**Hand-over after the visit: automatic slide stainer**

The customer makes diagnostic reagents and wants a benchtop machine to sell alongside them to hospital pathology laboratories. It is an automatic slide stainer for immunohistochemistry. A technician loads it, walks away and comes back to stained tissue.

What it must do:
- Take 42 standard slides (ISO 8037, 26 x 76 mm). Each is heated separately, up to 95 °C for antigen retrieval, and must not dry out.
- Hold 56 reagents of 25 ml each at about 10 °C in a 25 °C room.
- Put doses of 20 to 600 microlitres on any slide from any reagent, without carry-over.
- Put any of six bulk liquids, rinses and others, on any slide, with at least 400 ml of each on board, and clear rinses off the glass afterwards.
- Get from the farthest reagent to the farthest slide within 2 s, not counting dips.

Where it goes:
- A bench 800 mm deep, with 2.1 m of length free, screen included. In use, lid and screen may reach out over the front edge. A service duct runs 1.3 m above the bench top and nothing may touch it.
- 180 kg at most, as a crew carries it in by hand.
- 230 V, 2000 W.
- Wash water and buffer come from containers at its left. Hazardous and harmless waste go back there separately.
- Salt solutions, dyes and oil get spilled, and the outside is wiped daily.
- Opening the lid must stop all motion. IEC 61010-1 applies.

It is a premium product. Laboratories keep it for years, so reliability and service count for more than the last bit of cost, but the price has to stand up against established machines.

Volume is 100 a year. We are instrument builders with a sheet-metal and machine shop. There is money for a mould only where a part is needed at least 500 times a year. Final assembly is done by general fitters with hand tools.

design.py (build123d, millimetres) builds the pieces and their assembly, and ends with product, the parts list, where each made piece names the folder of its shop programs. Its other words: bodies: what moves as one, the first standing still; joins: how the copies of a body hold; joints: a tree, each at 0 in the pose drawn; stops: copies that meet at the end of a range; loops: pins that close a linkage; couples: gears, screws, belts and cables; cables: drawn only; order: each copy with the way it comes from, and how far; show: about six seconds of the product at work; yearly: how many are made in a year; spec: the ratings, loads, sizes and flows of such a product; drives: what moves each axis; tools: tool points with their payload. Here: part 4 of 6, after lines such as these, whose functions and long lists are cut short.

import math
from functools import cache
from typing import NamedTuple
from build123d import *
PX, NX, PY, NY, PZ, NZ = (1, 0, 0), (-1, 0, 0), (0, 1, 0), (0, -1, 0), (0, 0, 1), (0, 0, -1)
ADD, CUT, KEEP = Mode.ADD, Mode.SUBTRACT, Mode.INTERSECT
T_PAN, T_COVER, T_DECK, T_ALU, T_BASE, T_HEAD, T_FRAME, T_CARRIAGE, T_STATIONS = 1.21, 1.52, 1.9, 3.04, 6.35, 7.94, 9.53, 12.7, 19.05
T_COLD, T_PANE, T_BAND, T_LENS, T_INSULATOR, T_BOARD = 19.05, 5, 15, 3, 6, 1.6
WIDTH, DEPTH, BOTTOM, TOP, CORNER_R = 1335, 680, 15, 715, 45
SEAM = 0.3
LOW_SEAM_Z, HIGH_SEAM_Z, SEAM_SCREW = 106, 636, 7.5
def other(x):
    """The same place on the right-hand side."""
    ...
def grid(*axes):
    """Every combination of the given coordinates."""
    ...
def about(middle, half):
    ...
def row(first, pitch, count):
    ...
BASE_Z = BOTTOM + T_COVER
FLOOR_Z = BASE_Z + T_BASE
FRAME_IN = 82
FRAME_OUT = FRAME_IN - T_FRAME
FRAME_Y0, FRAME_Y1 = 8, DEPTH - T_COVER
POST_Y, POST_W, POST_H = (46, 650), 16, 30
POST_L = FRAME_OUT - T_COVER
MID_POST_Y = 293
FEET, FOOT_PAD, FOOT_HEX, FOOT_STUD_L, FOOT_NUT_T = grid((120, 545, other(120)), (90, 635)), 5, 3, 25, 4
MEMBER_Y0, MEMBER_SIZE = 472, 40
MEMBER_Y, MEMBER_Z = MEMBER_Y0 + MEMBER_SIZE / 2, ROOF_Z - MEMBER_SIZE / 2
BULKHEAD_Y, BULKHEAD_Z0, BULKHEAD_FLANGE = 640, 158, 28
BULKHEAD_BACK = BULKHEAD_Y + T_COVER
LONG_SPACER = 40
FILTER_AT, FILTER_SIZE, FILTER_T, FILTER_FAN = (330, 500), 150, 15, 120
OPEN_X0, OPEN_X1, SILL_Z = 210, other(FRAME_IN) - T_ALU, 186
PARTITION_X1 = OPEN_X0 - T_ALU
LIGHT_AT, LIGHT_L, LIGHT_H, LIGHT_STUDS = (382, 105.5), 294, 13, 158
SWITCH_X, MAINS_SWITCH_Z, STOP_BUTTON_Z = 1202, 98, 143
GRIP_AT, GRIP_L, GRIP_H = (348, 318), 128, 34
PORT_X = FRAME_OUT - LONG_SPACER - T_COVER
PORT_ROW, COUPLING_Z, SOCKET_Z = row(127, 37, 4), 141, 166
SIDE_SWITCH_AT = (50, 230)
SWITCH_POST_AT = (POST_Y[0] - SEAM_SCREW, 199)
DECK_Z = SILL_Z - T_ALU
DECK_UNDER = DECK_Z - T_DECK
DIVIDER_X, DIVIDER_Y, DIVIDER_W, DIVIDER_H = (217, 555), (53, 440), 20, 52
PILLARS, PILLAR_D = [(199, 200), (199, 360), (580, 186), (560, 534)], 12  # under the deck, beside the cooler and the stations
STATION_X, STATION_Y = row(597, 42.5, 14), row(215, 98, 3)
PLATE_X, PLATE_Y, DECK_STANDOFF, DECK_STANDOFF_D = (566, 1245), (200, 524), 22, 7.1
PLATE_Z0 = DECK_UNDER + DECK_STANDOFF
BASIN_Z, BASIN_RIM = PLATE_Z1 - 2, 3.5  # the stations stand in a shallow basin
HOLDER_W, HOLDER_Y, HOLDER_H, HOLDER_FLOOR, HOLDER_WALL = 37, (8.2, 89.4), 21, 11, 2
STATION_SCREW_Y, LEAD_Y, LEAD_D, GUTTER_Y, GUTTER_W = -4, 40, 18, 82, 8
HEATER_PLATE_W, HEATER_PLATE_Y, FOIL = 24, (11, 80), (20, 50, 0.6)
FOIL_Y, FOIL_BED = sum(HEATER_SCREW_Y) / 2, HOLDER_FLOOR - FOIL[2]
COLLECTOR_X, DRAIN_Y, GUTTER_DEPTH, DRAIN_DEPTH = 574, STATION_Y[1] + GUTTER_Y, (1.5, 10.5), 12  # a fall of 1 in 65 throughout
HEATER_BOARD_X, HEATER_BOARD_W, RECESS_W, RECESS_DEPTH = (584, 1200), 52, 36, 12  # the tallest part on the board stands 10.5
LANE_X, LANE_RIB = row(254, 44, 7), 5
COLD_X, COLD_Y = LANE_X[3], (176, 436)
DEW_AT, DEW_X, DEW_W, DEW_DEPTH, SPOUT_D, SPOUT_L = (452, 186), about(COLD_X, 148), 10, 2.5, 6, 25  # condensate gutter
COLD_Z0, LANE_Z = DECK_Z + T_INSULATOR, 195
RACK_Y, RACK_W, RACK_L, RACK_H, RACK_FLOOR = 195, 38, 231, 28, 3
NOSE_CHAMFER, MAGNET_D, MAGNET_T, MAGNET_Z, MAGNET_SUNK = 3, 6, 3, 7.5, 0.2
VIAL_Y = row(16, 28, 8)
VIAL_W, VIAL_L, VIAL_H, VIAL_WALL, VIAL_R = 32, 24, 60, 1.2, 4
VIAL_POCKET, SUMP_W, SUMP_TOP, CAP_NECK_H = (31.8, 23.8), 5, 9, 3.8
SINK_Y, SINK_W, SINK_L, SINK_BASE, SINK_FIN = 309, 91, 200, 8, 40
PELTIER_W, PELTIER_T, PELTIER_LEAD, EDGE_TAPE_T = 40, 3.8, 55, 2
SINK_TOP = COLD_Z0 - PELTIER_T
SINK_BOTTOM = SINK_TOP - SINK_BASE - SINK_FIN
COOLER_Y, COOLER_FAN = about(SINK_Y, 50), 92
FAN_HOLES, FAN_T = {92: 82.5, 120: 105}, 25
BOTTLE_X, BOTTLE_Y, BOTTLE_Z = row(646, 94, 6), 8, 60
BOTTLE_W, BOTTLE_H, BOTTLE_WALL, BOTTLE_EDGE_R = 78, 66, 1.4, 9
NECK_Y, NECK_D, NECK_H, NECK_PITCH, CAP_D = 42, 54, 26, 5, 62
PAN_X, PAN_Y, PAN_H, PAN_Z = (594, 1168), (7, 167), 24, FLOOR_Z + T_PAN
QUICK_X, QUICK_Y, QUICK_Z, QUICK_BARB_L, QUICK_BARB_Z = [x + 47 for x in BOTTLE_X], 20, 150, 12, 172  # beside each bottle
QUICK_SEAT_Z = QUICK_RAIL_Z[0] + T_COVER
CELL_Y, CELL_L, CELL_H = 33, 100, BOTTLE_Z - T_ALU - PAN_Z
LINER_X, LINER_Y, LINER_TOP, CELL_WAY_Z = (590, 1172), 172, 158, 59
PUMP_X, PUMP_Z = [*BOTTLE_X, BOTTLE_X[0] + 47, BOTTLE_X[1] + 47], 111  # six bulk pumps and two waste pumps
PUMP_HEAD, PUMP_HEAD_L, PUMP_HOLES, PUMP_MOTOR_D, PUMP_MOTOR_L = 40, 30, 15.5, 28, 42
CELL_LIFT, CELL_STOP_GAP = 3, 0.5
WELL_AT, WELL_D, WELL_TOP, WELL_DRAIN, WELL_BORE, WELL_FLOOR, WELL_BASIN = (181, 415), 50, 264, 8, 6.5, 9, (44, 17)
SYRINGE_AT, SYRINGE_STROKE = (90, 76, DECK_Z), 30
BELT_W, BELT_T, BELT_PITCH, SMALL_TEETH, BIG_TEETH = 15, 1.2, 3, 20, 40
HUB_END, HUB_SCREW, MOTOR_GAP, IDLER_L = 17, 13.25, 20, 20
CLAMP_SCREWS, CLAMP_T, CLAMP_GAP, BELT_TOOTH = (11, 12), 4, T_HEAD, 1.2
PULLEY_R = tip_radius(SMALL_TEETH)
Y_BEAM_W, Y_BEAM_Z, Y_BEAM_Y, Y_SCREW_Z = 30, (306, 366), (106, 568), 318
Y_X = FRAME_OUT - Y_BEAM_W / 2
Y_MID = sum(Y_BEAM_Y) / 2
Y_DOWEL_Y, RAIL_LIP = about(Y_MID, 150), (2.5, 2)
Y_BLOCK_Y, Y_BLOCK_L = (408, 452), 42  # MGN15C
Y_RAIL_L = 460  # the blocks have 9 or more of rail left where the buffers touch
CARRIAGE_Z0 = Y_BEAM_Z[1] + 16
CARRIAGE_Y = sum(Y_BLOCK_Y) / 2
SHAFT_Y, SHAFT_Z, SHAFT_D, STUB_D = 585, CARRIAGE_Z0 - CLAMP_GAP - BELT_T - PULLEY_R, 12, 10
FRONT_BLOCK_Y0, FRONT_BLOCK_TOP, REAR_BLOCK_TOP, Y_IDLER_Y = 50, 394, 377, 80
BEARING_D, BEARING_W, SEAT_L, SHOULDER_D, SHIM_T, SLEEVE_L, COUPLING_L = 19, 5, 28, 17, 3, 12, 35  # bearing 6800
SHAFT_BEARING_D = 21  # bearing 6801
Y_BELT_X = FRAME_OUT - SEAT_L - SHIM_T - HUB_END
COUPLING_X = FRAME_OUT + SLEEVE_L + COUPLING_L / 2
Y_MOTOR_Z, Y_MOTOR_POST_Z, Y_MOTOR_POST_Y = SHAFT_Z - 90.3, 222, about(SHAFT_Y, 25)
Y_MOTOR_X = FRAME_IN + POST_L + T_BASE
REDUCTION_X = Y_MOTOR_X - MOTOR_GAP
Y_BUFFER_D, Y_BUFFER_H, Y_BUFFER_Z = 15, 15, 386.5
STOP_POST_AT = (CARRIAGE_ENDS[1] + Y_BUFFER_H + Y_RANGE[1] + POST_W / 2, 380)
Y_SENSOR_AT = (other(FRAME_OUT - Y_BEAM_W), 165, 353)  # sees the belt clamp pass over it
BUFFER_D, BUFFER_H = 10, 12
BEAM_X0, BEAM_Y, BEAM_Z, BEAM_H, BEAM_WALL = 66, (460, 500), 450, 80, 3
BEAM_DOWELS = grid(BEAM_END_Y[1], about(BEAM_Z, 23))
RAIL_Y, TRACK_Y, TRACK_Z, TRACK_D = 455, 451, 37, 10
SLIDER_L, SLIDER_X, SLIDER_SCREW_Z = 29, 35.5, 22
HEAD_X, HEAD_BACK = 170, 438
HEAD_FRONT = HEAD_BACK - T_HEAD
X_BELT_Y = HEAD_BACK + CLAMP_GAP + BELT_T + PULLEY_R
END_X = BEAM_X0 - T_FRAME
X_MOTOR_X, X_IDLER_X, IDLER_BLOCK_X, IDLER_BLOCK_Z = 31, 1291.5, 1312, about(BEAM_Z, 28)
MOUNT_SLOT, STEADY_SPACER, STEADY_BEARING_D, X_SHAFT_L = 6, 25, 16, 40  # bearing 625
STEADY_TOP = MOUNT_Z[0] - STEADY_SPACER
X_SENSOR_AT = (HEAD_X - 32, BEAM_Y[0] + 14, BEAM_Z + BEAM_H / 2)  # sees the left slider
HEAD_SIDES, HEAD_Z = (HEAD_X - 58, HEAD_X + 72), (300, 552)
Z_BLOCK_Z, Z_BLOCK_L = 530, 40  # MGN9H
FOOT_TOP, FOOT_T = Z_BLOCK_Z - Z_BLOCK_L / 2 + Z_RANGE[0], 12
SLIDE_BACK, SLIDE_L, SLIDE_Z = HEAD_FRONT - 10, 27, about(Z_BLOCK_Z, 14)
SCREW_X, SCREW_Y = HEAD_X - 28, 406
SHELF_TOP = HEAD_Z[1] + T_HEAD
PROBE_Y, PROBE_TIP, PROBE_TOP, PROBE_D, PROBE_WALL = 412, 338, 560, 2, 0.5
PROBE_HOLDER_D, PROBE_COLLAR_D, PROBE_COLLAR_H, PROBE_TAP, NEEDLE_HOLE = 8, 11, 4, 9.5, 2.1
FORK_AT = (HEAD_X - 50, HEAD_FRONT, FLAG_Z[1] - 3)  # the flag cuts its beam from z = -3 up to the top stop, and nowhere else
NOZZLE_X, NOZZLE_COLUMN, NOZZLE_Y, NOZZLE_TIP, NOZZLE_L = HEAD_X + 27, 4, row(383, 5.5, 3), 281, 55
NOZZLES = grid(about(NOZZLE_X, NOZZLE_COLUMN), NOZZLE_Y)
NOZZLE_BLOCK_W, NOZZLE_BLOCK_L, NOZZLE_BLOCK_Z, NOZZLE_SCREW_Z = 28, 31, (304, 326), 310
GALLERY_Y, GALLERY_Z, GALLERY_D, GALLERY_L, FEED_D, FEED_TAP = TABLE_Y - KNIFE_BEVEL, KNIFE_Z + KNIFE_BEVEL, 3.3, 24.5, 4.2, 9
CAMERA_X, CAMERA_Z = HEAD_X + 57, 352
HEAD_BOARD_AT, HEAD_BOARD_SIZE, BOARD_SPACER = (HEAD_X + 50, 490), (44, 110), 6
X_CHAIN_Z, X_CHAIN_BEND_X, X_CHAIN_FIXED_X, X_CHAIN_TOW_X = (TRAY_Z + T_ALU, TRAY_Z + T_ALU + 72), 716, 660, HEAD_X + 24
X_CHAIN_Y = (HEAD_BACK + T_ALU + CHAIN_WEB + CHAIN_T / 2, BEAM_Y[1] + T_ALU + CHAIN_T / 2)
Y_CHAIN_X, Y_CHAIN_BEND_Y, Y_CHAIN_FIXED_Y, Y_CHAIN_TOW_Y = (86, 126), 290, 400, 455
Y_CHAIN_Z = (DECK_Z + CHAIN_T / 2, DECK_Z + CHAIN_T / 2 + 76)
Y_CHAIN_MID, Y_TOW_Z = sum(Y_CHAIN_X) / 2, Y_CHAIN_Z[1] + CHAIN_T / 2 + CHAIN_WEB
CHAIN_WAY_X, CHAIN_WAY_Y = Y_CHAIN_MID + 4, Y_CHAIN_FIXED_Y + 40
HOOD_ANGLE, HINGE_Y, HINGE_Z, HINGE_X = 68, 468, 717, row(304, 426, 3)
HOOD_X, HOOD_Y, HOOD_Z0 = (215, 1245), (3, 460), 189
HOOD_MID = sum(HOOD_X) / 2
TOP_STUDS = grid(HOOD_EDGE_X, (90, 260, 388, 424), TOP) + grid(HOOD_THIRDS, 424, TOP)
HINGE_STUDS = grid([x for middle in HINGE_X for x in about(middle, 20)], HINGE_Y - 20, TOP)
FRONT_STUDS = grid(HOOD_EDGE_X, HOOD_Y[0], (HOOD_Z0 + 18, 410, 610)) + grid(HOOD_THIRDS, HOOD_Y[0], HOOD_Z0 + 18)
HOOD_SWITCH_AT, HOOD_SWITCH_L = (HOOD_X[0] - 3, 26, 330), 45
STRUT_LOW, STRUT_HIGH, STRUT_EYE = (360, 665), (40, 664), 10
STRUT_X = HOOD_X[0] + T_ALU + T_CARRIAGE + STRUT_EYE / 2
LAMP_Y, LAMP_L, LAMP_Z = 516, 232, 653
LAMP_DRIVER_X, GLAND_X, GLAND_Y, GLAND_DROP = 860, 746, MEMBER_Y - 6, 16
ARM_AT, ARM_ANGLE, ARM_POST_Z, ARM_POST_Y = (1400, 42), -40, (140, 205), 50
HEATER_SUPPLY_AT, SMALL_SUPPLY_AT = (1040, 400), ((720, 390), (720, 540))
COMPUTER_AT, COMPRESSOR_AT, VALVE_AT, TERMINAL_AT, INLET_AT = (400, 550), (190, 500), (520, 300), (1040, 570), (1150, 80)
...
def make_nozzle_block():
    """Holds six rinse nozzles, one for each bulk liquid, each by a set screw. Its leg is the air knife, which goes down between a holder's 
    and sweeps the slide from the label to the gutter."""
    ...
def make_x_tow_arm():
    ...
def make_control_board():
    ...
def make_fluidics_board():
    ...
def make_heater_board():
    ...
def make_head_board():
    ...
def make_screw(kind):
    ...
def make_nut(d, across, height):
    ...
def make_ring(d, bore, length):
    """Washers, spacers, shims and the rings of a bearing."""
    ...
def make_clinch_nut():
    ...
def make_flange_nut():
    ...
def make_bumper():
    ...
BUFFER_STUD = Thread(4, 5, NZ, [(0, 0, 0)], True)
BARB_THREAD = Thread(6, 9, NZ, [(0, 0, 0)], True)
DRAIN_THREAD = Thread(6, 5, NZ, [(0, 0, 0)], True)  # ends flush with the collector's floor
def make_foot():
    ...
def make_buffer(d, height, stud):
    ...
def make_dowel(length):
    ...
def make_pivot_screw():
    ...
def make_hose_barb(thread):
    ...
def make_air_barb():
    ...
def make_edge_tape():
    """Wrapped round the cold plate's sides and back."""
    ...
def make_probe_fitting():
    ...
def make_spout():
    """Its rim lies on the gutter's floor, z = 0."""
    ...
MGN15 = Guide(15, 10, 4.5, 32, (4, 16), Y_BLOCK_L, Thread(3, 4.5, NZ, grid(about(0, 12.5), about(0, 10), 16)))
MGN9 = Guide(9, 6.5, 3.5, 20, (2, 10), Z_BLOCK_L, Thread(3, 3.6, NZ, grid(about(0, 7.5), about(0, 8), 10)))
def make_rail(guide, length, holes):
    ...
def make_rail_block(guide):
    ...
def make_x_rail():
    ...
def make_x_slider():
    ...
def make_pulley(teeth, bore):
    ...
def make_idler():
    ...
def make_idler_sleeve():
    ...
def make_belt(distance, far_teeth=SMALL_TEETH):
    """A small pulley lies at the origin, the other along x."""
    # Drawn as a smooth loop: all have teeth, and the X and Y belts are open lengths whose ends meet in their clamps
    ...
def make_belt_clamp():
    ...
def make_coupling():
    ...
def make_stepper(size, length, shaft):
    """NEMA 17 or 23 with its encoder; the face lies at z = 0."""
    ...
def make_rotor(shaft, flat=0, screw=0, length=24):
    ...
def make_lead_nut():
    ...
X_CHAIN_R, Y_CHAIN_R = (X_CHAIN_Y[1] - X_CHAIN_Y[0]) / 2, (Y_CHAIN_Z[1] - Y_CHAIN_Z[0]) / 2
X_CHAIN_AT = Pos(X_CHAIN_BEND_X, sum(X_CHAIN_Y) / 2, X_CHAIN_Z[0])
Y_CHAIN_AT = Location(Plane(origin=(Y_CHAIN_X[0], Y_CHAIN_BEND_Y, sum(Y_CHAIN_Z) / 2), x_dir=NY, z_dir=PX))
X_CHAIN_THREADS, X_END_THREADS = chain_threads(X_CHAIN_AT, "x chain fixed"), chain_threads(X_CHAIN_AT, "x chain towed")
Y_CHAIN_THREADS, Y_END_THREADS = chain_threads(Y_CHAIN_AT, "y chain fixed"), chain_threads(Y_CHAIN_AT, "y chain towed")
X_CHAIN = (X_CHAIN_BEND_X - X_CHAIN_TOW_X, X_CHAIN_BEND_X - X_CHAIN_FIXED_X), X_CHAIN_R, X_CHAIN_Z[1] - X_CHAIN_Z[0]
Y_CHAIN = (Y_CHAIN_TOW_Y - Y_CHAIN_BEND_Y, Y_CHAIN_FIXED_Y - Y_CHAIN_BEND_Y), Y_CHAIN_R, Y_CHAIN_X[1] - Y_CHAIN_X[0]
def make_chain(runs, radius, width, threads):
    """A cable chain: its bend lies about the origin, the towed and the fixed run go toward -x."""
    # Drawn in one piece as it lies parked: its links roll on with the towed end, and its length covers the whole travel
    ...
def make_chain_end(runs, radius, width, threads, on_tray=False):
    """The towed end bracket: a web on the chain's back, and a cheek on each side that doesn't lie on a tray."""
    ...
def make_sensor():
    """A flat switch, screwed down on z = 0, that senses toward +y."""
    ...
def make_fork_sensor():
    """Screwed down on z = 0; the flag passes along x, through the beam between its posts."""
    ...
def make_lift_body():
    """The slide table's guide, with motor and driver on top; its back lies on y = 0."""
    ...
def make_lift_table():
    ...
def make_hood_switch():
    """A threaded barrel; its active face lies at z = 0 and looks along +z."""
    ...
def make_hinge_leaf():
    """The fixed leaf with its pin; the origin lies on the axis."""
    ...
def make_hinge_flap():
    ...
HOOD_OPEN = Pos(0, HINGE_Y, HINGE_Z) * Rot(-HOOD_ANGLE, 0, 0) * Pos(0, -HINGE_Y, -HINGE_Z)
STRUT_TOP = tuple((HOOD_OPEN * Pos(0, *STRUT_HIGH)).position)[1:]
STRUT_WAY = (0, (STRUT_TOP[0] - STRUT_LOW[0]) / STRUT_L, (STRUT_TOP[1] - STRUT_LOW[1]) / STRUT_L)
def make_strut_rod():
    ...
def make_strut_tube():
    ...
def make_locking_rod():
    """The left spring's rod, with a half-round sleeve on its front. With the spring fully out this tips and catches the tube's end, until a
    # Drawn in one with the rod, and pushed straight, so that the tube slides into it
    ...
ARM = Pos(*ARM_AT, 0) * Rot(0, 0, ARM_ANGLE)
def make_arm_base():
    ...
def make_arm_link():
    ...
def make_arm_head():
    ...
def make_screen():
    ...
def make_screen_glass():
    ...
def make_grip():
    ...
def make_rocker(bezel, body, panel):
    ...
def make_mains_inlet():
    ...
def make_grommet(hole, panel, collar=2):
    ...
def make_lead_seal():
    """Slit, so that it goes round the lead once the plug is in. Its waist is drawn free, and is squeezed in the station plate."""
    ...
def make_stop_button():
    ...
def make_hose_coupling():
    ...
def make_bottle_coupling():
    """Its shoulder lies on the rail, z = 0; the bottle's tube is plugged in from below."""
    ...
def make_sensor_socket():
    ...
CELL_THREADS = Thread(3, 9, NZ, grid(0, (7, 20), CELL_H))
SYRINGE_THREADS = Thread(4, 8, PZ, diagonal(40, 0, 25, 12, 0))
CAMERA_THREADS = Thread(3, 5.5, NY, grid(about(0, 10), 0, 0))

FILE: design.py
def make_case(size):
    """A boxed unit with a step for its terminals, slots in its lid and two mounting ears."""
    x, y, z = about(0, size[0] / 2), about(0, size[1] / 2), size[2]
    with BuildPart() as part:
        block(x, y, (0, z))
        block((x[0], x[0] + 14), y, (0.6 * z, z), CUT)
        for u in row(x[0] + 30, 16, int(size[0] - 40) // 16):
            block(about(u, 2.5), about(0, size[1] / 3), (z - 2, z), CUT)
        for u, v, _ in ears(0, 0, size):
            block(about(u, 10), about(v, 7), (0, EAR_T))
        rods(ears(0, 0, size, 0), PZ, CLEARANCE[4], EAR_T, CUT)
    return part.part


def make_safety_relay():
    """Lies on its side on a mounting plate; z = 0 lies on the bulkhead."""
    x, y, z = RELAY
    with BuildPart() as part:
        block(about(0, x / 2 + RELAY_EAR), about(0, y / 2), (0, EAR_T))
        block(about(0, x / 2), about(0, y / 2), (EAR_T, EAR_T + z))
        rods(grid(about(0, (x + RELAY_EAR) / 2), 0, 0), PZ, CLEARANCE[4], EAR_T, CUT)
    return part.part


def make_compressor():
    with BuildPart() as part:
        block(about(0, 42), about(0, 55), (0, 10))
        rods([(0, -10, 34)], PY, 52, 70)
        block(about(0, 26), (-55, -10), (10, 82))
        rods([(0, -32, 82)], PZ, 5, 12)
        clear("compressor", at=Pos(*COMPRESSOR_AT, FLOOR_Z))
    return part.part


def make_valve():
    with BuildPart() as part:
        block(about(0, 19), about(0, 19), (0, 30))
        rod(30, (30, 72))
        block(about(0, 30), about(0, 30), (0, EAR_T))
        for way in (NX, PY):
            rods([(0, 0, 18)], way, 6, 31)  # inlets
        rods([(-DEW_INLET, 0, 18)], NY, 6, 31)  # the condensate's inlet, with its check valve
        for way in (PX, NY):
            rods([(0, 0, 18)], way, 4.5, 31)  # outlets
        clear("valve", at=Pos(*VALVE_AT, FLOOR_Z))
    return part.part


def make_pump():
    """Its head, with both fittings, lies in the bottle bay; its motor reaches through the pump plate at y = 0."""
    half = PUMP_HEAD / 2
    with BuildPart() as part:
        block(about(0, half), (-PUMP_HEAD_L, 0), about(0, half))
        rods([(0, 0, 0)], PY, PUMP_MOTOR_D, PUMP_MOTOR_L)
        rods(grid(about(0, 9), -PUMP_HEAD_L / 2, half), PZ, 9, 10)
        clear("pumps", at=Pos(PUMP_X[0], LINER_Y, PUMP_Z))
    return part.part


def make_load_cell():
    with BuildPart() as part:
        with BuildSketch(side(0)):
            span((0, CELL_L), (CELL_LIFT, 24))
            span((CELL_L - 27, CELL_L), (0, CELL_LIFT))
            span((0, 27), (24, CELL_H))
            slots([(CELL_L / 2, 13.5)], 38, 15)
        extrude(amount=10, both=True)
        CELL_THREADS.draw()
        clear("load cells", at=Pos(BOTTLE_X[0], CELL_Y, PAN_Z))
    return part.part


def make_bottle_cap():
    """z = 0 lies on the bottle's rim."""
    with BuildPart() as part:
        add(turned((0, 3), (CAP_D / 2 - 2, 3), (CAP_D / 2, 1), (CAP_D / 2, -20), (0, -20)))
        rod(NECK_D + 0.4, (-20, 0.1), CUT)
        add(neck_thread(0.3, 4.5 * NECK_PITCH, 4), mode=CUT)
        rod(4.2, (0, 3), CUT)  # air enters round the dip tube
    return part.part


SYRINGE_X = 97


def make_syringe_pump():
    with BuildPart() as part:
        block((0, 85), about(0, 22), (0, 127))
        block((85, 108), about(0, 14), (95, 122))  # valve
        rods([(SYRINGE_X, 0, 52)], PZ, 12, 43)
        rods([(SYRINGE_X, 0, 52)], PZ, 7.34, 43, CUT)
        block((70, 85), about(0, 5.03), (38 - SYRINGE_STROKE, 50), CUT)
        SYRINGE_THREADS.draw()
    return part.part


def make_plunger():
    with BuildPart() as part:
        block((70.03, SYRINGE_X + 6), about(0, 5), (38, 50))
        rods([(SYRINGE_X, 0, 50)], PZ, 7.28, 44.5)
    return part.part


def fan_holes(size):
    return grid(about(0, FAN_HOLES[size] / 2), about(0, FAN_HOLES[size] / 2), 0)


def make_fan(size):
    with BuildPart() as part:
        with BuildSketch():
            RectangleRounded(size, size, 4)
            Circle(size / 2 - 2, mode=CUT)
            Circle(size / 5)
        extrude(amount=FAN_T)
        with PolarLocations(size / 3, 7), Locations(Location((0, 0, FAN_T / 2), (35, 0, 0))):
            Box(size / 3, 24, 1.5)
        rods(fan_holes(size), PZ, 4.4, FAN_T, CUT)
    return part.part


def make_filter():
    with BuildPart() as part:
        block(about(0, FILTER_SIZE / 2), about(0, FILTER_SIZE / 2), (0, FILTER_T))
        for y in row(-40, 10, 9):
            block(about(0, 44), about(y, 3), (FILTER_T - 3, FILTER_T), CUT)
        rods(fan_holes(FILTER_FAN), PZ, 4.5, FILTER_T, CUT)
    return part.part


def make_slab(x, y, z):
    """Flat units: foil heaters, thermoelectric modules, slides, the leak sensor."""
    with BuildPart() as part:
        block(about(0, x / 2), about(0, y / 2), (0, z))
    return part.part


def make_lamp():
    with BuildPart() as part:
        with BuildSketch():
            SlotOverall(LAMP_L + 4, 14)
            discs(grid(about(0, LAMP_L / 2 - 5), 0), 3.4)
        extrude(amount=10)
    return part.part


def make_light_bar():
    with BuildPart() as part:
        block(about(0, LIGHT_STUDS + 7), about(0, 11), (0, 3))
        block(about(0, LIGHT_STUDS - 9), about(0, 11), (3, 12))
        rods(grid(about(0, LIGHT_STUDS), 0, 0), PZ, 4.5, 3, CUT)
    return part.part


def make_lamp_driver():
    with BuildPart() as part:
        block(about(0, 72), about(0, 16), (-2, 0))
        block(about(0, 58), about(0, 16), (-28, -2))
        rods([(-58, -6, -16)], NX, 14, 16)
        rods(grid(about(0, 66), 10, 0), NZ, 4.5, 2, CUT)
    return part.part


def make_lead_gland():
    """Grips the lamps' lead ahead of their driver; z = 0 lies under the roof member."""
    with BuildPart() as part:
        block((-30, 0), about(0, 9), (-EAR_T, 0))
        block((-EAR_T, 0), about(0, 9), (-GLAND_DROP - 9, 0))
        with Locations(facing((0, 0, -GLAND_DROP), PX)):
            add(turned((0, 0), (8, 0), (8, 6), (6, 6), (6, 12), (8, 12), (8, 27), (5, 33), (0, 33)))
        rods([(-EAR_T, 0, -GLAND_DROP)], PX, 4, 36, CUT)
        clear("lead gland", at=Pos(GLAND_X, GLAND_Y, MEMBER_Z - MEMBER_SIZE / 2))
    return part.part


def make_camera():
    with BuildPart() as part:
        block(about(0, 14.5), (-29, 0), about(0, 20))
        rods([(0, -14.5, -20)], NZ, 22, 22)
        CAMERA_THREADS.draw()
    return part.part


EARTH_WAYS, EARTH_BAR_H = row(EARTH_BAR_AT[0] - 28, 7, 9), 14


def make_earth_bar():
    with BuildPart() as part:
        block(about(0, 48), about(0, 6), (0, EAR_T))
        block(about(0, 34), about(0, 6), (0, EARTH_BAR_H))
        clear("earth bar", at=Pos(*EARTH_BAR_AT, FLOOR_Z))
    return part.part


def make_earth_lug():
    with BuildPart() as part:
        rod(9, (0, 1))
        block((0, 16), about(0, 2.5), (0, 1))
        rod(4.3, (0, 1), CUT)
    return part.part


# ---------------------------------------------------------------- places

POSES = {"hood": HOOD_OPEN, "screen": ARM}
HERE = Location()


def laid(origin, x_dir, z_dir):
    return Location(Plane(origin=origin, x_dir=x_dir, z_dir=z_dir))


def at(points):
    return [Pos(*p) for p in points]


def looking(points, way):
    return [facing(p, way) for p in points]


def inward(x, y, z):
    """On the left and the right, each with its z toward the middle of the machine and its x up."""
    return [laid((x, y, z), PZ, PX), laid((other(x), y, z), PZ, NX)]


def outward(x, y, z):
    return [laid((x, y, z), PZ, NX), laid((other(x), y, z), PZ, PX)]


def pair(x, y=0, z=0):
    return at([(x, y, z), (other(x), y, z)])


def turned_pair(x, y, z):
    return [Pos(x, y, z), Pos(other(x), y, z) * Rot(0, 0, 180)]


def copies(piece, places):
    return [place * piece for place in places]


def fitted(kind):
    return copies(make_screw(kind), [POSES.get(s.body, HERE) * p for s in SCREWS.values() if s.kind == kind for p in s.places])


CLINCHED = {
    "deck left": "Deck-1", "deck right": "Deck-1", "deck rear": "Deck-1", "cold plate": "Deck-1", "rack ramp": "Deck-1",
    "splash wall": "Bulkhead-1", "hatch": "Bulkhead-1", "safety relay": "Bulkhead-1", "pumps": "Bay liner-1", "coupling rail": "Coupling rail-1",
}
CLINCH_NUTS = [p * Pos(0, 0, -SCREWS[name].grip) * Rot(180, 0, 0) for name in CLINCHED for p in SCREWS[name].places]
STATIONS = grid(STATION_X, STATION_Y, BASIN_Z)
RACKS = grid(LANE_X, RACK_Y, LANE_Z)
VIALS = grid(LANE_X, [RACK_Y + y for y in VIAL_Y], LANE_Z + RACK_FLOOR)
BOTTLES = grid(BOTTLE_X, BOTTLE_Y, BOTTLE_Z)
QUICKS = grid(QUICK_X, QUICK_Y, QUICK_SEAT_Z)
STRUTS_X = (STRUT_X, 2 * HOOD_MID - STRUT_X)
HINGES = grid(HINGE_X, HINGE_Y, HINGE_Z)
Y_IDLERS = inward(Y_BELT_X, Y_IDLER_Y, SHAFT_Z)
X_IDLER = Pos(X_IDLER_X, X_BELT_Y, BEAM_Z)
BEARINGS = inward(FRAME_OUT - SEAT_L, SHAFT_Y, SHAFT_Z) + inward(FRAME_OUT - BEARING_W, SHAFT_Y, SHAFT_Z)
SHAFT_BEARING = facing((Y_MOTOR_X - T_BASE, SHAFT_Y, SHAFT_Z), PX)
STEADY_BEARING = Pos(X_MOTOR_X, X_BELT_Y, STEADY_TOP - BEARING_W)
Y_MOTOR = laid((Y_MOTOR_X, SHAFT_Y, Y_MOTOR_Z), PZ, NX)
X_MOTOR = laid((X_MOTOR_X, X_BELT_Y, BEAM_Z + MOTOR_GAP), NY, NZ)
Z_MOTOR = laid((SCREW_X, SCREW_Y, SHELF_TOP), PX, NZ)
Z_RAIL_L = HEAD_Z[1] - FOOT_TOP
KNIFE_LIFT = Pos(NOZZLE_X, HEAD_FRONT, HEAD_Z[0])
SPACER_POSTS = [
    *[p for y in POST_Y for p in turned_pair(T_COVER, y, HIGH_SEAM_Z)],
    Pos(T_COVER, MID_POST_Y, LOW_SEAM_Z),
    *[turned_pair(T_COVER, ARM_POST_Y, z)[1] for z in ARM_POST_Z],
    *[Pos(FRAME_IN + POST_L, y, Y_MOTOR_POST_Z) * Rot(0, 0, 180) for y in Y_MOTOR_POST_Y],
    Pos(T_COVER, *SWITCH_POST_AT) * Rot(90, 0, 0),
    *turned_pair(T_COVER, *STOP_POST_AT),
]
PIVOT_SCREWS = [
    *[facing((x - s * STRUT_EYE / 2, *STRUT_LOW), (s, 0, 0)) for x, s in zip(STRUTS_X, (1, -1))],
    *[facing((x - s * STRUT_EYE / 2, *STRUT_TOP), (s, 0, 0)) for x, s in zip(STRUTS_X, (1, -1))],
]
HOOD_STUDS = [HOOD_OPEN * p for p in looking(TOP_STUDS + HINGE_STUDS, NZ) + looking(FRONT_STUDS, PY)]
EARTH_SEATS = {piece: laid(point, lead, way) * Pos(0, 0, t) for piece, (point, way, t, lead) in EARTH_STUDS.items()}
CONTROL_BOARD = laid((CONTROL_AT[0], BOARD_Y, CONTROL_AT[1]), NX, PY)
FLUIDICS_BOARD = laid((FLUIDICS_AT[0], BOARD_Y, FLUIDICS_AT[1]), NX, PY)
HEAD_BOARD = laid((HEAD_BOARD_AT[0], HEAD_FRONT - BOARD_SPACER, HEAD_BOARD_AT[1]), PX, NY)
WALL_WAYS = [(x, BULKHEAD_Y, z) for x, z in BULKHEAD_WAYS] + [(x, DRY_Y, z) for x, z in DRY_WAYS]
LEAK_SENSORS = [(PAN_X[1] - 18, PAN_Y[1] - 20, PAN_Z), (VALVE_AT[0] + 40, VALVE_AT[1] - 60, FLOOR_Z)]


def shifted(points, dx=0, dy=0, dz=0):
    return [(x + dx, y + dy, z + dz) for x, y, z in points]


def in_deck(hole):
    return at([(x, y, DECK_Z) for x, y, d in DECK_WAYS.values() if d == hole])


def behind(name, depth):
    """On the named screws' axes, so far under their heads, looking the other way."""
    return [p * Pos(0, 0, -depth) * Rot(180, 0, 0) for p in SCREWS[name].places]


THROUGH_NUTS = behind("filter", FILTER_T + T_COVER + FAN_T) + behind("y motor", 5 + T_BASE)

if __name__ == "__main__":
    assembly = Compound(children=[
        HERE * make_base_plate(),  # Base plate-1
        HERE * make_left_frame(),  # Left frame-1
        HERE * make_right_frame(),  # Right frame-1
        HERE * make_partition(),  # Partition-1
        HERE * make_roof_member(),  # Roof member-1
        *copies(make_spacer_post(), SPACER_POSTS),  # Spacer post
        *copies(make_lifting_post(), [p for y in POST_Y for p in turned_pair(T_COVER, y, LOW_SEAM_Z)]),  # Lifting post
        *copies(make_foot(), at([(*p, 0) for p in FEET])),  # Foot
        *copies(make_nut(8, 13, FOOT_NUT_T), at([(*p, BASE_Z - FOOT_NUT_T) for p in FEET])),  # Foot nut
        *copies(make_deck_pillar(), at([(*p, FLOOR_Z) for p in PILLARS])),  # Deck pillar
        HERE * make_inlet_bracket(),  # Inlet bracket-1
        HERE * make_bulkhead(),  # Bulkhead-1
        HERE * make_hatch(),  # Hatch-1
        HERE * make_splash_wall(),  # Splash wall-1
        HERE * make_deck(),  # Deck-1
        HERE * make_coupling_rail(),  # Coupling rail-1
        HERE * make_drip_plate(),  # Drip plate-1
        HERE * make_bay_liner(),  # Bay liner-1
        HERE * make_drain_pan(),  # Drain pan-1
        HERE * make_dry_wall(),  # Dry wall-1
        *copies(make_duct_half(), [Pos(COLD_X, SINK_Y, 0) * Rot(0, 0, angle) for angle in (0, 180)]),  # Duct half
        HERE * make_front_surround(),  # Front surround-1
        HERE * make_sill(),  # Sill-1
        *copies(make_edge_band(), [Pos(0, T_ALU, (TOP + BOTTOM) / 2), Pos(WIDTH, T_ALU + T_BAND, (TOP + BOTTOM) / 2) * Rot(0, 0, 180)]),  # Edge band
        HERE * make_top_cover(),  # Top cover-1
        *copies(make_skirt(), [HERE, Pos(WIDTH, sum(POST_Y), 0) * Rot(0, 0, 180)]),  # Skirt
        HERE * make_left_cover(),  # Left cover-1
        HERE * make_right_cover(),  # Right cover-1
        HERE * make_rear_cover(),  # Rear cover-1
        HERE * make_port_panel(),  # Port panel-1
        HERE * make_hose_pad(),  # Hose pad-1
        HERE * make_light_lens(),  # Light lens-1
        laid((LIGHT_AT[0], T_ALU, LIGHT_AT[1]), PX, PY) * make_light_bar(),  # Light bar-1
        *copies(make_grip(), [laid((0, *GRIP_AT), PY, NX), laid((WIDTH, *GRIP_AT), NY, PX)]),  # Grip
        *copies(make_grommet(GROMMET_HOLE, T_COVER), [facing((WIDTH, *SCREEN_LEAD_AT), PX), *looking(WALL_WAYS, NY)]),  # Grommet
        *copies(make_grommet(GROMMET_HOLE, T_DECK), in_deck(GROMMET_HOLE) + looking(grid(BOTTLE_X, LINER_Y, CELL_WAY_Z), NY)),  # Small bush
        *copies(make_grommet(BUSH_HOLE, T_DECK, BUSH_COLLAR), in_deck(BUSH_HOLE)),  # Bush
        *copies(make_grommet(LARGE_BUSH_HOLE, T_DECK, BUSH_COLLAR), in_deck(LARGE_BUSH_HOLE)),  # Large bush
        *copies(make_grommet(CHAIN_BUSH_HOLE, T_DECK, BUSH_COLLAR), in_deck(CHAIN_BUSH_HOLE)),  # Chain bush
        laid((0, *SIDE_SWITCH_AT), PZ, NX) * make_rocker((41, 25), (34, 19), T_COVER),  # Prime switch-1
        laid((SWITCH_X, T_ALU + SEAM, MAINS_SWITCH_Z), PZ, NY) * make_rocker((34, 15), (30, 11), T_DECK),  # Mains switch-1
        facing((SWITCH_X, T_ALU + SEAM, STOP_BUTTON_Z), NY) * make_stop_button(),  # Stop button-1
        laid((SWITCH_X, T_ALU + SEAM + T_DECK, STOP_BUTTON_Z), PX, PY) * make_nut(16, 24, 8),  # Button nut-1
        laid((INLET_AT[0], INLET_Y, INLET_AT[1]), PX, PY) * make_mains_inlet(),  # Mains inlet-1
        *copies(make_hose_coupling(), [laid(p, NY, NX) for p in grid(PORT_X, PORT_ROW, COUPLING_Z)]),  # Hose coupling
        *copies(make_nut(12, 18, 6), [laid(p, PY, PX) for p in grid(PORT_X + T_COVER, PORT_ROW, COUPLING_Z)]),  # Coupling nut
        *copies(make_sensor_socket(), looking(grid(PORT_X, PORT_ROW, SOCKET_Z), NX)),  # Sensor socket
        *copies(make_nut(8, 13, 4), [laid(p, PY, PX) for p in grid(PORT_X + T_COVER, PORT_ROW, SOCKET_Z)]),  # Socket nut
        HOOD_OPEN * make_left_hood_side(),  # Left hood side-1
        HOOD_OPEN * make_right_hood_side(),  # Right hood side-1
        HOOD_OPEN * make_hinge_bar(),  # Hinge bar-1
        HOOD_OPEN * make_handle_bar(),  # Handle bar-1
        HOOD_OPEN * make_top_pane(),  # Top pane-1
        HOOD_OPEN * make_front_pane(),  # Front pane-1
        *copies(make_strut_block(), [HOOD_OPEN * Pos(x, 0, 0) for x in (HOOD_X[0] + T_ALU, HOOD_X[1] - T_ALU - T_CARRIAGE)]),  # Strut block
        *copies(make_strut_boss(), [facing((PARTITION_X1, *STRUT_LOW), PX), facing((other(FRAME_IN), *STRUT_LOW), NX)]),  # Strut boss
        laid((STRUTS_X[0], *STRUT_LOW), PX, STRUT_WAY) * make_locking_rod(),  # Gas spring rod-1
        laid((STRUTS_X[0], *STRUT_TOP), PX, STRUT_WAY) * make_strut_tube(),  # Gas spring tube-1
        laid((STRUTS_X[1], *STRUT_LOW), PX, STRUT_WAY) * make_strut_rod(),  # Plain spring rod-1
        laid((STRUTS_X[1], *STRUT_TOP), PX, STRUT_WAY) * make_strut_tube(),  # Plain spring tube-1
        *copies(make_pivot_screw(), PIVOT_SCREWS),  # Pivot screw
        *copies(make_hinge_leaf(), at(HINGES)),  # Hinge leaf
        *copies(make_hinge_flap(), [HOOD_OPEN * p for p in at(HINGES)]),  # Hinge flap
        *copies(make_bumper(), looking(grid(about(HOOD_MID, 503), 11.5, SILL_Z), NZ)),  # Bumper
        HOOD_OPEN * facing((HOOD_X[0] + T_ALU, *HOOD_SWITCH_AT[1:]), PX) * make_ring(15, 0, 5),  # Hood magnet-1
        facing(HOOD_SWITCH_AT, PX) * make_hood_switch(),  # Hood switch-1
        laid((PARTITION_X1 - T_FRAME, *HOOD_SWITCH_AT[1:]), PZ, NX) * make_nut(12, 18, 6),  # Switch nut-1
        *copies(make_lamp(), [laid((FRAME_IN, LAMP_Y, LAMP_Z), PY, PX), laid((other(FRAME_IN), LAMP_Y, LAMP_Z), PY, NX)]),  # Lamp
        Pos(LAMP_DRIVER_X, MEMBER_Y, MEMBER_Z - MEMBER_SIZE / 2) * make_lamp_driver(),  # Lamp driver-1
        Pos(GLAND_X, GLAND_Y, MEMBER_Z - MEMBER_SIZE / 2) * make_lead_gland(),  # Lead gland-1
        HERE * make_arm_base(),  # Arm base-1
        ARM * make_arm_link(),  # Arm link-1
        ARM * make_arm_head(),  # Arm head-1
        ARM * make_screen(),  # Screen-1
        ARM * make_screen_glass(),  # Screen glass-1
        HERE * make_station_plate(),  # Station plate-1
        *copies(make_slide_holder(), at(STATIONS)),  # Slide holder
        *copies(make_slide_stop(), at(shifted(STATIONS, dz=HOLDER_WALL))),  # Slide stop
        *copies(make_heater_plate(), at(shifted(STATIONS, dz=HOLDER_FLOOR))),  # Heater plate
        *copies(make_slab(*FOIL), at(shifted(STATIONS, dy=FOIL_Y, dz=FOIL_BED))),  # Foil heater
        *copies(make_heater_board(), at(grid(HEATER_BOARD_X[0], [y + LEAD_Y for y in STATION_Y], PLATE_Z0 - T_BOARD))),  # Heater board
        *copies(make_lead_seal(), at(shifted(STATIONS, dy=LEAD_Y))),  # Lead seal
        *copies(make_ring(DECK_STANDOFF_D, 5, DECK_STANDOFF), at([(x, y, DECK_UNDER) for x, y in flat_points("station plate", "xy")])),  # Deck standoff
        facing((COLLECTOR_X, DRAIN_Y, PLATE_Z0), NZ) * make_hose_barb(DRAIN_THREAD),  # Drain barb-1
        facing((*DECK_WAYS["well"][:2], DECK_Z), NZ) * make_hose_barb(BARB_THREAD),  # Hose barb-1
        *copies(make_divider(), at(grid(DIVIDER_X, sum(DIVIDER_Y) / 2, DECK_Z))),  # Divider
        HERE * make_ledge(),  # Ledge-1
        Pos(*WELL_AT, DECK_Z) * make_wash_well(),  # Wash well-1
        HERE * make_cold_plate(),  # Cold plate-1

        Pos(*DEW_AT, LANE_Z - DEW_DEPTH) * make_spout(),  # Spout-1
        HERE * make_insulator(),  # Insulator-1
        HERE * make_edge_tape(),  # Edge tape-1
        *copies(make_ring(8, 4.3, T_INSULATOR), behind("cold plate", LANE_Z - COLD_Z0)),  # Cold spacer
        HERE * make_rack_ramp(),  # Rack ramp-1
        HERE * make_heat_sink(),  # Heat sink-1
        *copies(make_slab(PELTIER_W, PELTIER_W, PELTIER_T), at(grid(COLD_X, COOLER_Y, SINK_TOP))),  # Cooling module
        *copies(make_fan(COOLER_FAN), at(grid(COLD_X, COOLER_Y, SINK_BOTTOM - FAN_T))),  # Cooler fan
        *copies(make_rack(), at(RACKS)),  # Rack
        *copies(make_rack_handle(), at(RACKS)),  # Rack handle
        *copies(make_ring(MAGNET_D, 0, MAGNET_T), looking(grid(LANE_X, LANE_END - MAGNET_SUNK, LANE_Z + MAGNET_Z), NY)),  # Rack magnet
        *copies(make_ring(MAGNET_D, 0, MAGNET_T), looking(grid(LANE_X, LANE_END + MAGNET_SUNK, LANE_Z + MAGNET_Z), PY)),  # Lane magnet
        *copies(make_vial(), at(VIALS)),  # Vial
        *copies(make_vial_cap(), at(shifted(VIALS, dz=VIAL_H))),  # Vial cap
        *copies(make_septum(), at(shifted(VIALS, dz=VIAL_H + VIAL_WALL + CAP_NECK_H))),  # Septum
        *copies(make_bottle(), at(BOTTLES)),  # Bottle
        *copies(make_bottle_cap(), at(shifted(BOTTLES, dy=NECK_Y, dz=BOTTLE_H + NECK_H))),  # Bottle cap
        *copies(make_cradle(), at(BOTTLES)),  # Cradle
        *copies(make_bottle_coupling(), at(QUICKS)),  # Bottle coupling
        *copies(make_nut(8, 13, 4), [laid(p, PY, NZ) for p in shifted(QUICKS, dz=-T_COVER)]),  # Bottle coupling nut
        *copies(make_load_cell(), at(grid(BOTTLE_X, CELL_Y, PAN_Z))),  # Load cell
        *copies(make_pump(), at(grid(PUMP_X, LINER_Y, PUMP_Z))),  # Pump
        *copies(make_slab(24, 30, 8), at(LEAK_SENSORS)),  # Leak sensor
        Pos(*COMPRESSOR_AT, FLOOR_Z) * make_compressor(),  # Compressor-1
        Pos(*VALVE_AT, FLOOR_Z) * make_valve(),  # Waste valve-1
        Pos(*SYRINGE_AT) * make_syringe_pump(),  # Syringe pump-1
        Pos(*SYRINGE_AT) * make_plunger(),  # Plunger-1
        laid((FILTER_AT[0], BULKHEAD_Y, FILTER_AT[1]), PX, NY) * make_filter(),  # Filter-1
        laid((FILTER_AT[0], BULKHEAD_BACK, FILTER_AT[1]), PX, PY) * make_fan(FILTER_FAN),  # Filter fan-1
        facing((FILTER_AT[0], FRAME_Y1, FILTER_AT[1]), NY) * make_fan_gasket(),  # Fan gasket-1
        Pos(*HEATER_SUPPLY_AT, FLOOR_Z) * make_case(HEATER_SUPPLY),  # Heater supply-1
        *copies(make_case(SMALL_SUPPLY), [Pos(*p, FLOOR_Z) * Rot(0, 0, 180) for p in SMALL_SUPPLY_AT]),  # Supply
        Pos(*COMPUTER_AT, FLOOR_Z) * make_case(COMPUTER),  # Computer-1
        Pos(*TERMINAL_AT, FLOOR_Z) * make_case(TERMINAL),  # Mains terminal-1
        Pos(*FUSES_AT, FLOOR_Z) * make_case(TERMINAL),  # Fuse block-1
        Pos(*CONTACTOR_AT, FLOOR_Z) * make_case(TERMINAL),  # Contactor-1
        Pos(*EARTH_BAR_AT, FLOOR_Z) * make_earth_bar(),  # Earth bar-1
        behind("earth", 1)[0] * make_ring(8, 4.3, 0.5),  # Toothed washer-1
        *copies(make_earth_lug(), [*EARTH_SEATS.values(), Pos(*SCREWS["earth"].points[0][:2], FLOOR_Z + 0.5)]),  # Earth lug
        *copies(make_ring(4, 0, 10), [facing(point, way) for point, way, _, _ in EARTH_STUDS.values()]),  # Earth stud
        CONTROL_BOARD * make_control_board(),  # Control board-1
        FLUIDICS_BOARD * make_fluidics_board(),  # Fluidics board-1
        HEAD_BOARD * make_head_board(),  # Head board-1
        laid((RELAY_AT[0], BULKHEAD_BACK, RELAY_AT[1]), PX, PY) * make_safety_relay(),  # Safety relay-1
        *copies(make_y_beam(), [Pos(Y_X, Y_MID, 0) * Rot(0, 0, 180), Pos(other(Y_X), Y_MID, 0)]),  # Y beam
        *copies(make_dowel(12), [p for y in Y_DOWEL_Y for p in inward(FRAME_OUT - 6, y, Y_SCREW_Z)]),  # Y dowel
        *copies(make_front_block(), pair(Y_X)),  # Front block
        *copies(make_bearing_block(), [Pos(Y_X, 0, 0), Pos(other(Y_X), 2 * SHAFT_Y, 0) * Rot(0, 0, 180)]),  # Bearing block
        *copies(make_rail(MGN15, Y_RAIL_L, row(-200, 40, 11)), pair(Y_X, Y_MID, Y_BEAM_Z[1])),  # Y rail
        *copies(make_rail_block(MGN15), at(grid((Y_X, other(Y_X)), Y_BLOCK_Y, Y_BEAM_Z[1]))),  # Y block
        *copies(make_buffer(Y_BUFFER_D, Y_BUFFER_H, Y_BUFFER_STUD), Y_BUFFERS),  # Y buffer
        *copies(make_buffer(BUFFER_D, BUFFER_H, BUFFER_STUD), looking(X_BUFFERS, NY)),  # Buffer
        *copies(make_ring(BEARING_D, 13, BEARING_W), BEARINGS),  # Bearing outer ring
        *copies(make_ring(12.9, STUB_D, BEARING_W), BEARINGS),  # Bearing inner ring
        *copies(make_ring(BEARING_D - 0.2, SHOULDER_D, SEAT_L - 2 * BEARING_W), inward(FRAME_OUT - SEAT_L + BEARING_W, SHAFT_Y, SHAFT_Z)),  # Bearing spacer
        *copies(make_ring(12.8, STUB_D + 0.1, SHIM_T), inward(Y_BELT_X + HUB_END, SHAFT_Y, SHAFT_Z)),  # Shim
        *copies(make_ring(12.8, STUB_D + 0.1, SLEEVE_L), inward(FRAME_OUT, SHAFT_Y, SHAFT_Z)),  # Shaft sleeve
        *copies(make_stub_shaft(), inward(Y_BELT_X - 9.5, SHAFT_Y, SHAFT_Z)),  # Stub shaft
        laid((COUPLING_X + 0.5, SHAFT_Y, SHAFT_Z), PZ, PX) * make_cross_shaft(),  # Cross shaft-1
        *copies(make_coupling(), inward(COUPLING_X, SHAFT_Y, SHAFT_Z)),  # Coupling
        *copies(make_pulley(SMALL_TEETH, STUB_D), inward(Y_BELT_X, SHAFT_Y, SHAFT_Z)),  # Y pulley
        laid((REDUCTION_X, SHAFT_Y, SHAFT_Z), PZ, NX) * make_pulley(BIG_TEETH, SHAFT_D),  # Big pulley-1
        laid((REDUCTION_X, SHAFT_Y, Y_MOTOR_Z), PZ, PX) * make_pulley(SMALL_TEETH, 6.35),  # Y motor pulley-1
        laid((REDUCTION_X, SHAFT_Y, Y_MOTOR_Z), PZ, PX) * make_belt(SHAFT_Z - Y_MOTOR_Z, BIG_TEETH),  # Reduction belt-1
        *copies(make_belt(SHAFT_Y - Y_IDLER_Y), [laid((x, Y_IDLER_Y, SHAFT_Z), PY, PX) for x in (Y_BELT_X, other(Y_BELT_X))]),  # Y belt
        *copies(make_idler_axle(), inward(Y_BELT_X + IDLER_L / 2, Y_IDLER_Y, SHAFT_Z)),  # Idler axle
        *copies(make_ring(15, 5.3, 1.2), inward(FRAME_OUT, Y_IDLER_Y, SHAFT_Z)),  # Large washer
        *copies(make_idler(), [*Y_IDLERS, X_IDLER]),  # Idler
        *copies(make_idler_sleeve(), [*Y_IDLERS, X_IDLER]),  # Idler sleeve
        HERE * make_motor_plate(),  # Motor plate-1
        SHAFT_BEARING * make_ring(SHAFT_BEARING_D, 15, BEARING_W),  # Shaft bearing outer ring-1
        SHAFT_BEARING * make_ring(14.9, SHAFT_D, BEARING_W),  # Shaft bearing inner ring-1
        Y_MOTOR * make_stepper(57, 56, 6.35),  # Y motor-1
        Y_MOTOR * make_rotor(6.35, 2.7),  # Y rotor-1
        HERE * make_left_carriage(),  # Left carriage-1
        HERE * make_right_carriage(),  # Right carriage-1
        *copies(make_clamp_spacer(), [*pair(Y_BELT_X, CARRIAGE_Y, CARRIAGE_Z0 - CLAMP_GAP), laid((HEAD_X, HEAD_BACK + CLAMP_GAP, BEAM_Z), PZ, NY)]),  # Clamp spacer
        *copies(make_belt_clamp(), [*pair(Y_BELT_X, CARRIAGE_Y, SHAFT_Z + PULLEY_R), laid((HEAD_X, X_BELT_Y - PULLEY_R, BEAM_Z), PZ, NY)]),  # Belt clamp
        HERE * make_y_tow_arm(),  # Y tow arm-1
        Y_CHAIN_AT * make_chain(*Y_CHAIN, Y_CHAIN_THREADS),  # Y chain-1
        Y_CHAIN_AT * make_chain_end(*Y_CHAIN, Y_END_THREADS),  # Y chain end-1
        *copies(make_sensor(), [laid(Y_SENSOR_AT, PY, PX), laid(X_SENSOR_AT, NX, PZ)]),  # Home sensor
        HERE * make_x_beam(),  # X beam-1
        *copies(make_end_plate(), at([(0, 0, 0), (other(BEAM_X0) - END_X, 0, 0)])),  # End plate
        *copies(make_dowel(16), [place for p in BEAM_DOWELS for place in inward(END_X, *p)]),  # X dowel
        HERE * make_x_rail(),  # X rail-1
        *copies(make_x_slider(), [Pos(x, TRACK_Y, BEAM_Z) * Rot(0, turn, 0) * Pos(0, 0, TRACK_Z) for x in about(HEAD_X, SLIDER_X) for turn in (0, 180)]),  # X slider
        HERE * make_motor_mount(),  # Motor mount-1
        X_MOTOR * make_stepper(42, 60, 5),  # X motor-1
        X_MOTOR * make_rotor(5, 2, length=X_SHAFT_L),  # X rotor-1
        HERE * make_steady_plate(),  # Steady plate-1
        *copies(make_ring(6, 3.2, STEADY_SPACER), behind("x motor", T_BASE)),  # Steady spacer
        STEADY_BEARING * make_ring(STEADY_BEARING_D, 8.6, BEARING_W),  # Steady outer ring-1
        STEADY_BEARING * make_ring(8.5, 5, BEARING_W),  # Steady inner ring-1
        laid((X_MOTOR_X, X_BELT_Y, BEAM_Z), NY, PZ) * make_pulley(SMALL_TEETH, 5),  # X pulley-1
        Pos(X_MOTOR_X, X_BELT_Y, BEAM_Z) * make_belt(X_IDLER_X - X_MOTOR_X),  # X belt-1
        HERE * make_idler_block(),  # Idler block-1
        HERE * make_chain_tray(),  # Chain tray-1
        X_CHAIN_AT * make_chain(*X_CHAIN, X_CHAIN_THREADS),  # X chain-1
        X_CHAIN_AT * make_chain_end(*X_CHAIN, X_END_THREADS, on_tray=True),  # X chain end-1
        HERE * make_head_plate(),  # Head plate-1
        HERE * make_x_tow_arm(),  # X tow arm-1
        HERE * make_z_shelf(),  # Z shelf-1
        HERE * make_z_foot(),  # Z foot-1
        laid((HEAD_X, HEAD_FRONT, FOOT_TOP + Z_RAIL_L / 2), PX, NY) * make_rail(MGN9, Z_RAIL_L, row(-80, 20, 9)),  # Z rail-1
        laid((HEAD_X, HEAD_FRONT, Z_BLOCK_Z), PX, NY) * make_rail_block(MGN9),  # Z block-1
        Z_MOTOR * make_stepper(42, 38, 8),  # Z motor-1
        Z_MOTOR * make_rotor(8, screw=SHELF_TOP - FOOT_TOP - 1),  # Lead screw-1
        Pos(SCREW_X, SCREW_Y, SLIDE_Z[1]) * make_lead_nut(),  # Lead nut-1
        HERE * make_z_slide(),  # Z slide-1
        HERE * make_z_flag(),  # Z flag-1
        laid(FORK_AT, PZ, NY) * make_fork_sensor(),  # Fork sensor-1
        HERE * make_stripper(),  # Stripper-1
        Pos(HEAD_X, PROBE_Y, SLIDE_Z[1]) * make_probe_holder(),  # Probe holder-1
        Pos(HEAD_X, PROBE_Y, SLIDE_Z[1] + PROBE_COLLAR_H) * make_probe_fitting(),  # Probe fitting-1
        Pos(HEAD_X, PROBE_Y, PROBE_TIP) * make_probe(),  # Probe-1
        KNIFE_LIFT * make_lift_body(),  # Lift body-1
        KNIFE_LIFT * make_lift_table(),  # Lift table-1
        HERE * make_nozzle_block(),  # Nozzle block-1
        Pos(NOZZLE_X, GALLERY_Y, NOZZLE_BLOCK_Z[1]) * make_air_barb(),  # Air barb-1
        *copies(make_nozzle(), at([(*p, NOZZLE_TIP) for p in NOZZLES])),  # Nozzle
        Pos(CAMERA_X, HEAD_FRONT, CAMERA_Z) * make_camera(),  # Camera-1
        *copies(make_ring(6, 3.2, BOARD_SPACER), behind("head board", T_BOARD)),  # Board spacer
        *copies(make_ring(8, 4.3, LONG_SPACER), behind("port panel", T_COVER) + behind("splash wall", T_COVER) + behind("chain tray", T_ALU)),  # Long spacer
        *copies(make_clinch_nut(), CLINCH_NUTS),  # Clinch nut
        *copies(make_ring(STANDOFF_D, 3, STANDOFF), looking([(x, BULKHEAD_Y, z) for x, _, z in SCREWS["boards"].points], PY)),  # Standoff
        *copies(make_ring(4, 0, 25), looking([(x, 0, z) for x, z in BAND_STUDS], PY)),  # Band stud
        *copies(make_ring(4, 0, 12), looking([(x, 0, z) for x, z in LIGHT_STUD_POINTS], PY)),  # Light stud
        *copies(make_ring(4, 0, 12), HOOD_STUDS),  # Hood stud
        *copies(make_flange_nut(), [p * Pos(0, 0, T_ALU + T_PANE) for p in HOOD_STUDS] + [p * Pos(0, 0, 1) for p in EARTH_SEATS.values()]),  # Flange nut
        *copies(make_nut(4, 7, 3.2), looking([(x, T_ALU + T_BAND, z) for x, z in BAND_STUDS] + [(x, T_ALU + 3, z) for x, z in LIGHT_STUD_POINTS], PY) + THROUGH_NUTS),  # Nut M4
        *fitted("Button M3x8"),  # Button screw M3x8
        *fitted("Button M3x10"),  # Button screw M3x10
        *fitted("Button M3x12"),  # Button screw M3x12
        *fitted("Button M3x16"),  # Button screw M3x16
        *fitted("Button M4x6"),  # Button screw M4x6
        *fitted("Button M4x8"),  # Button screw M4x8
        *fitted("Button M4x10"),  # Button screw M4x10
        *fitted("Button M4x12"),  # Button screw M4x12
        *fitted("Button M4x16"),  # Button screw M4x16
        *fitted("Button M4x20"),  # Button screw M4x20
        *fitted("Button M5x8"),  # Button screw M5x8
        *fitted("Button M5x10"),  # Button screw M5x10
        *fitted("Button M5x16"),  # Button screw M5x16
        *fitted("Button M5x20"),  # Button screw M5x20
        *fitted("Cap M3x8"),  # Cap screw M3x8
        *fitted("Cap M3x12"),  # Cap screw M3x12
        *fitted("Cap M3x16"),  # Cap screw M3x16
        *fitted("Cap M3x25"),  # Cap screw M3x25
        *fitted("Cap M3x30"),  # Cap screw M3x30
        *fitted("Cap M3x35"),  # Cap screw M3x35
        *fitted("Cap M3x45"),  # Cap screw M3x45
        *fitted("Cap M4x16"),  # Cap screw M4x16
        *fitted("Cap M4x30"),  # Cap screw M4x30
        *fitted("Cap M4x35"),  # Cap screw M4x35
        *fitted("Cap M4x45"),  # Cap screw M4x45
        *fitted("Cap M4x50"),  # Cap screw M4x50
        *fitted("Cap M5x20"),  # Cap screw M5x20
        *fitted("Cap M5x30"),  # Cap screw M5x30
        *fitted("Cap M5x40"),  # Cap screw M5x40
        *fitted("Cap M5x50"),  # Cap screw M5x50
        *fitted("Countersunk M3x10"),  # Countersunk screw M3x10
        *fitted("Countersunk M3x12"),  # Countersunk screw M3x12
        *fitted("Countersunk M3x20"),  # Countersunk screw M3x20
        *fitted("Countersunk M4x16"),  # Countersunk screw M4x16
        *fitted("Countersunk M4x50"),  # Countersunk screw M4x50
        *fitted("Countersunk M5x12"),  # Countersunk screw M5x12
        *fitted("Countersunk M5x16"),  # Countersunk screw M5x16
        *fitted("Countersunk M5x20"),  # Countersunk screw M5x20
        *fitted("Countersunk M5x25"),  # Countersunk screw M5x25
        *fitted("Countersunk M5x30"),  # Countersunk screw M5x30
        *fitted("Set M3x8"),  # Set screw M3x8
        *fitted("Set M4x4"),  # Set screw M4x4
        *fitted("Set M4x6"),  # Set screw M4x6
        *fitted("Set M4x8"),  # Set screw M4x8
    ])



# Leads end at the mouths of their sockets and terminals, and tubes at the ends of the barbs, needles and fittings that hold them
LEAD, MAINS, EARTH, PLUS, TUBE, HOSE = "black rubber", "#6f7276 plastic", "green and yellow plastic", "#c0281e plastic", "#dfe6ea plastic", "#cfc8b4 plastic"


def to(**changes):
    """A leg of a way: the coordinates that change, and the body that carries its end if that changes."""
    return changes


def point(p, **changes):
    return {**dict(zip("xyz", p)), **changes}


def cable(d, finish, start, *legs, body="frame"):
    """Straight legs, joined by bends of a little over three diameters' radius."""
    stops = [point(start, body=body)]
    for leg in legs:
        stops.append({**stops[-1], **leg})
    points = [Vector(s["x"], s["y"], s["z"]) for s in stops]
    ways = [(b - a).normalized() for a, b in zip(points, points[1:])]
    through = [(stops[0]["body"], points[0], ways[0])]
    for stop, p, before, after in zip(stops[1:], points[1:], ways, ways[1:]):
        tangent = 3.2 * d * math.tan(math.radians(before.get_angle(after)) / 2)
        through += [(stop["body"], p - before * tangent, before), (stop["body"], p + after * tangent, after)][: 2 if tangent > 0.1 else 1]
    through.append((stops[-1]["body"], points[-1], ways[-1]))
    return {"d": d, "finish": finish, "through": [[on, [round(v, 1) for v in p], [round(v, 3) for v in way]] for on, p, way in through]}


def socket(board, size, sockets, name, across=0):
    u, edge, _ = sockets[name]
    mouth = (u + across, edge * size[1] / 2) if edge else (size[0] / 2, u + across)
    return tuple((board * Pos(*mouth, T_BOARD + 2)).position)


def control(name, across=0):
    return socket(CONTROL_BOARD, BOARD_SIZE, CONTROL_SOCKETS, name, across)


def fluidics(name, across=0):
    return socket(FLUIDICS_BOARD, BOARD_SIZE, FLUIDICS_SOCKETS, name, across)


def head_socket(name):
    return socket(HEAD_BOARD, HEAD_BOARD_SIZE, HEAD_SOCKETS, name)


def up_to(p):
    """Across under the deck, back beneath the bulkhead, and up into a socket."""
    return to(x=p[0]), to(y=p[1]), to(z=p[2])


def y_chain(x, layer):
    """Up the chain bush at x, over its collar, through the Y chain and up behind the beam; layer is the offset toward the inside of the bend."""
    low, high = Y_CHAIN_Z[0] + layer, Y_CHAIN_Z[1] - layer
    reach = (Y_CHAIN_R - layer) * math.tan(math.radians(15))
    bend = [to(y=Y_CHAIN_BEND_Y - math.hypot(Y_CHAIN_R - layer, reach) * math.sin(a), z=sum(Y_CHAIN_Z) / 2 - math.hypot(Y_CHAIN_R - layer, reach) * math.cos(a)) for a in map(math.radians, row(15, 30, 6))]
    over_collar = to(z=low + 4.5), to(y=Y_CHAIN_FIXED_Y + 17), to(x=x - CHAIN_WAY_X + Y_CHAIN_MID, y=Y_CHAIN_FIXED_Y + 2, z=low)
    return to(x=x, y=CHAIN_WAY_Y + layer), *over_collar, *bend, to(y=Y_CHAIN_TOW_Y + 21 + layer, z=high, body="beam"), to(z=378), to(y=X_CHAIN_Y[1] + layer, z=402)


def x_chain(z):
    """Up to the tray, along it and through the X chain to its towed end."""
    corner = X_CHAIN_R / math.cos(math.radians(22.5))
    bend = [to(x=X_CHAIN_BEND_X + corner * math.sin(a), y=sum(X_CHAIN_Y) / 2 + corner * math.cos(a)) for a in map(math.radians, row(22.5, 45, 4))]
    return to(z=z), to(x=X_CHAIN_FIXED_X - 30, y=X_CHAIN_Y[1]), *bend, to(x=X_CHAIN_TOW_X + 20, body="head")


OUTER, INNER, TUBE_BOW = -3.5, 1.5, 58
PUMP_PORT_Y, PUMP_PORT_Z = LINER_Y - PUMP_HEAD_L / 2, PUMP_Z + PUMP_HEAD / 2 + 10
VALVE_Z, COUPLING_END = FLOOR_Z + 18, PORT_X + 25
SYRINGE_PORT_Y = SYRINGE_AT[1] - 14
SUPPLY_X, SUPPLY_Z = SMALL_SUPPLY_AT[0][0] + 100, FLOOR_Z + 18
HEATER_SUPPLY_X, HEATER_SUPPLY_Z = HEATER_SUPPLY_AT[0] - 132, FLOOR_Z + 50.1
COMPUTER_X, COMPUTER_Z = COMPUTER_AT[0] - 83, FLOOR_Z + 31.2
TERMINAL_X, TERMINAL_Z = TERMINAL_AT[0] - 33, FLOOR_Z + 21.6
SWITCH_END, INLET_END = T_ALU + SEAM + 22, INLET_Y - 48
HEATER_PLUG_Z, HEATER_WAY_X = PLATE_Z0 + 2.5, DECK_WAYS["heaters 0"][0]
EARTH_AT, COIL_Z = SCREWS["earth"].points[0], 612
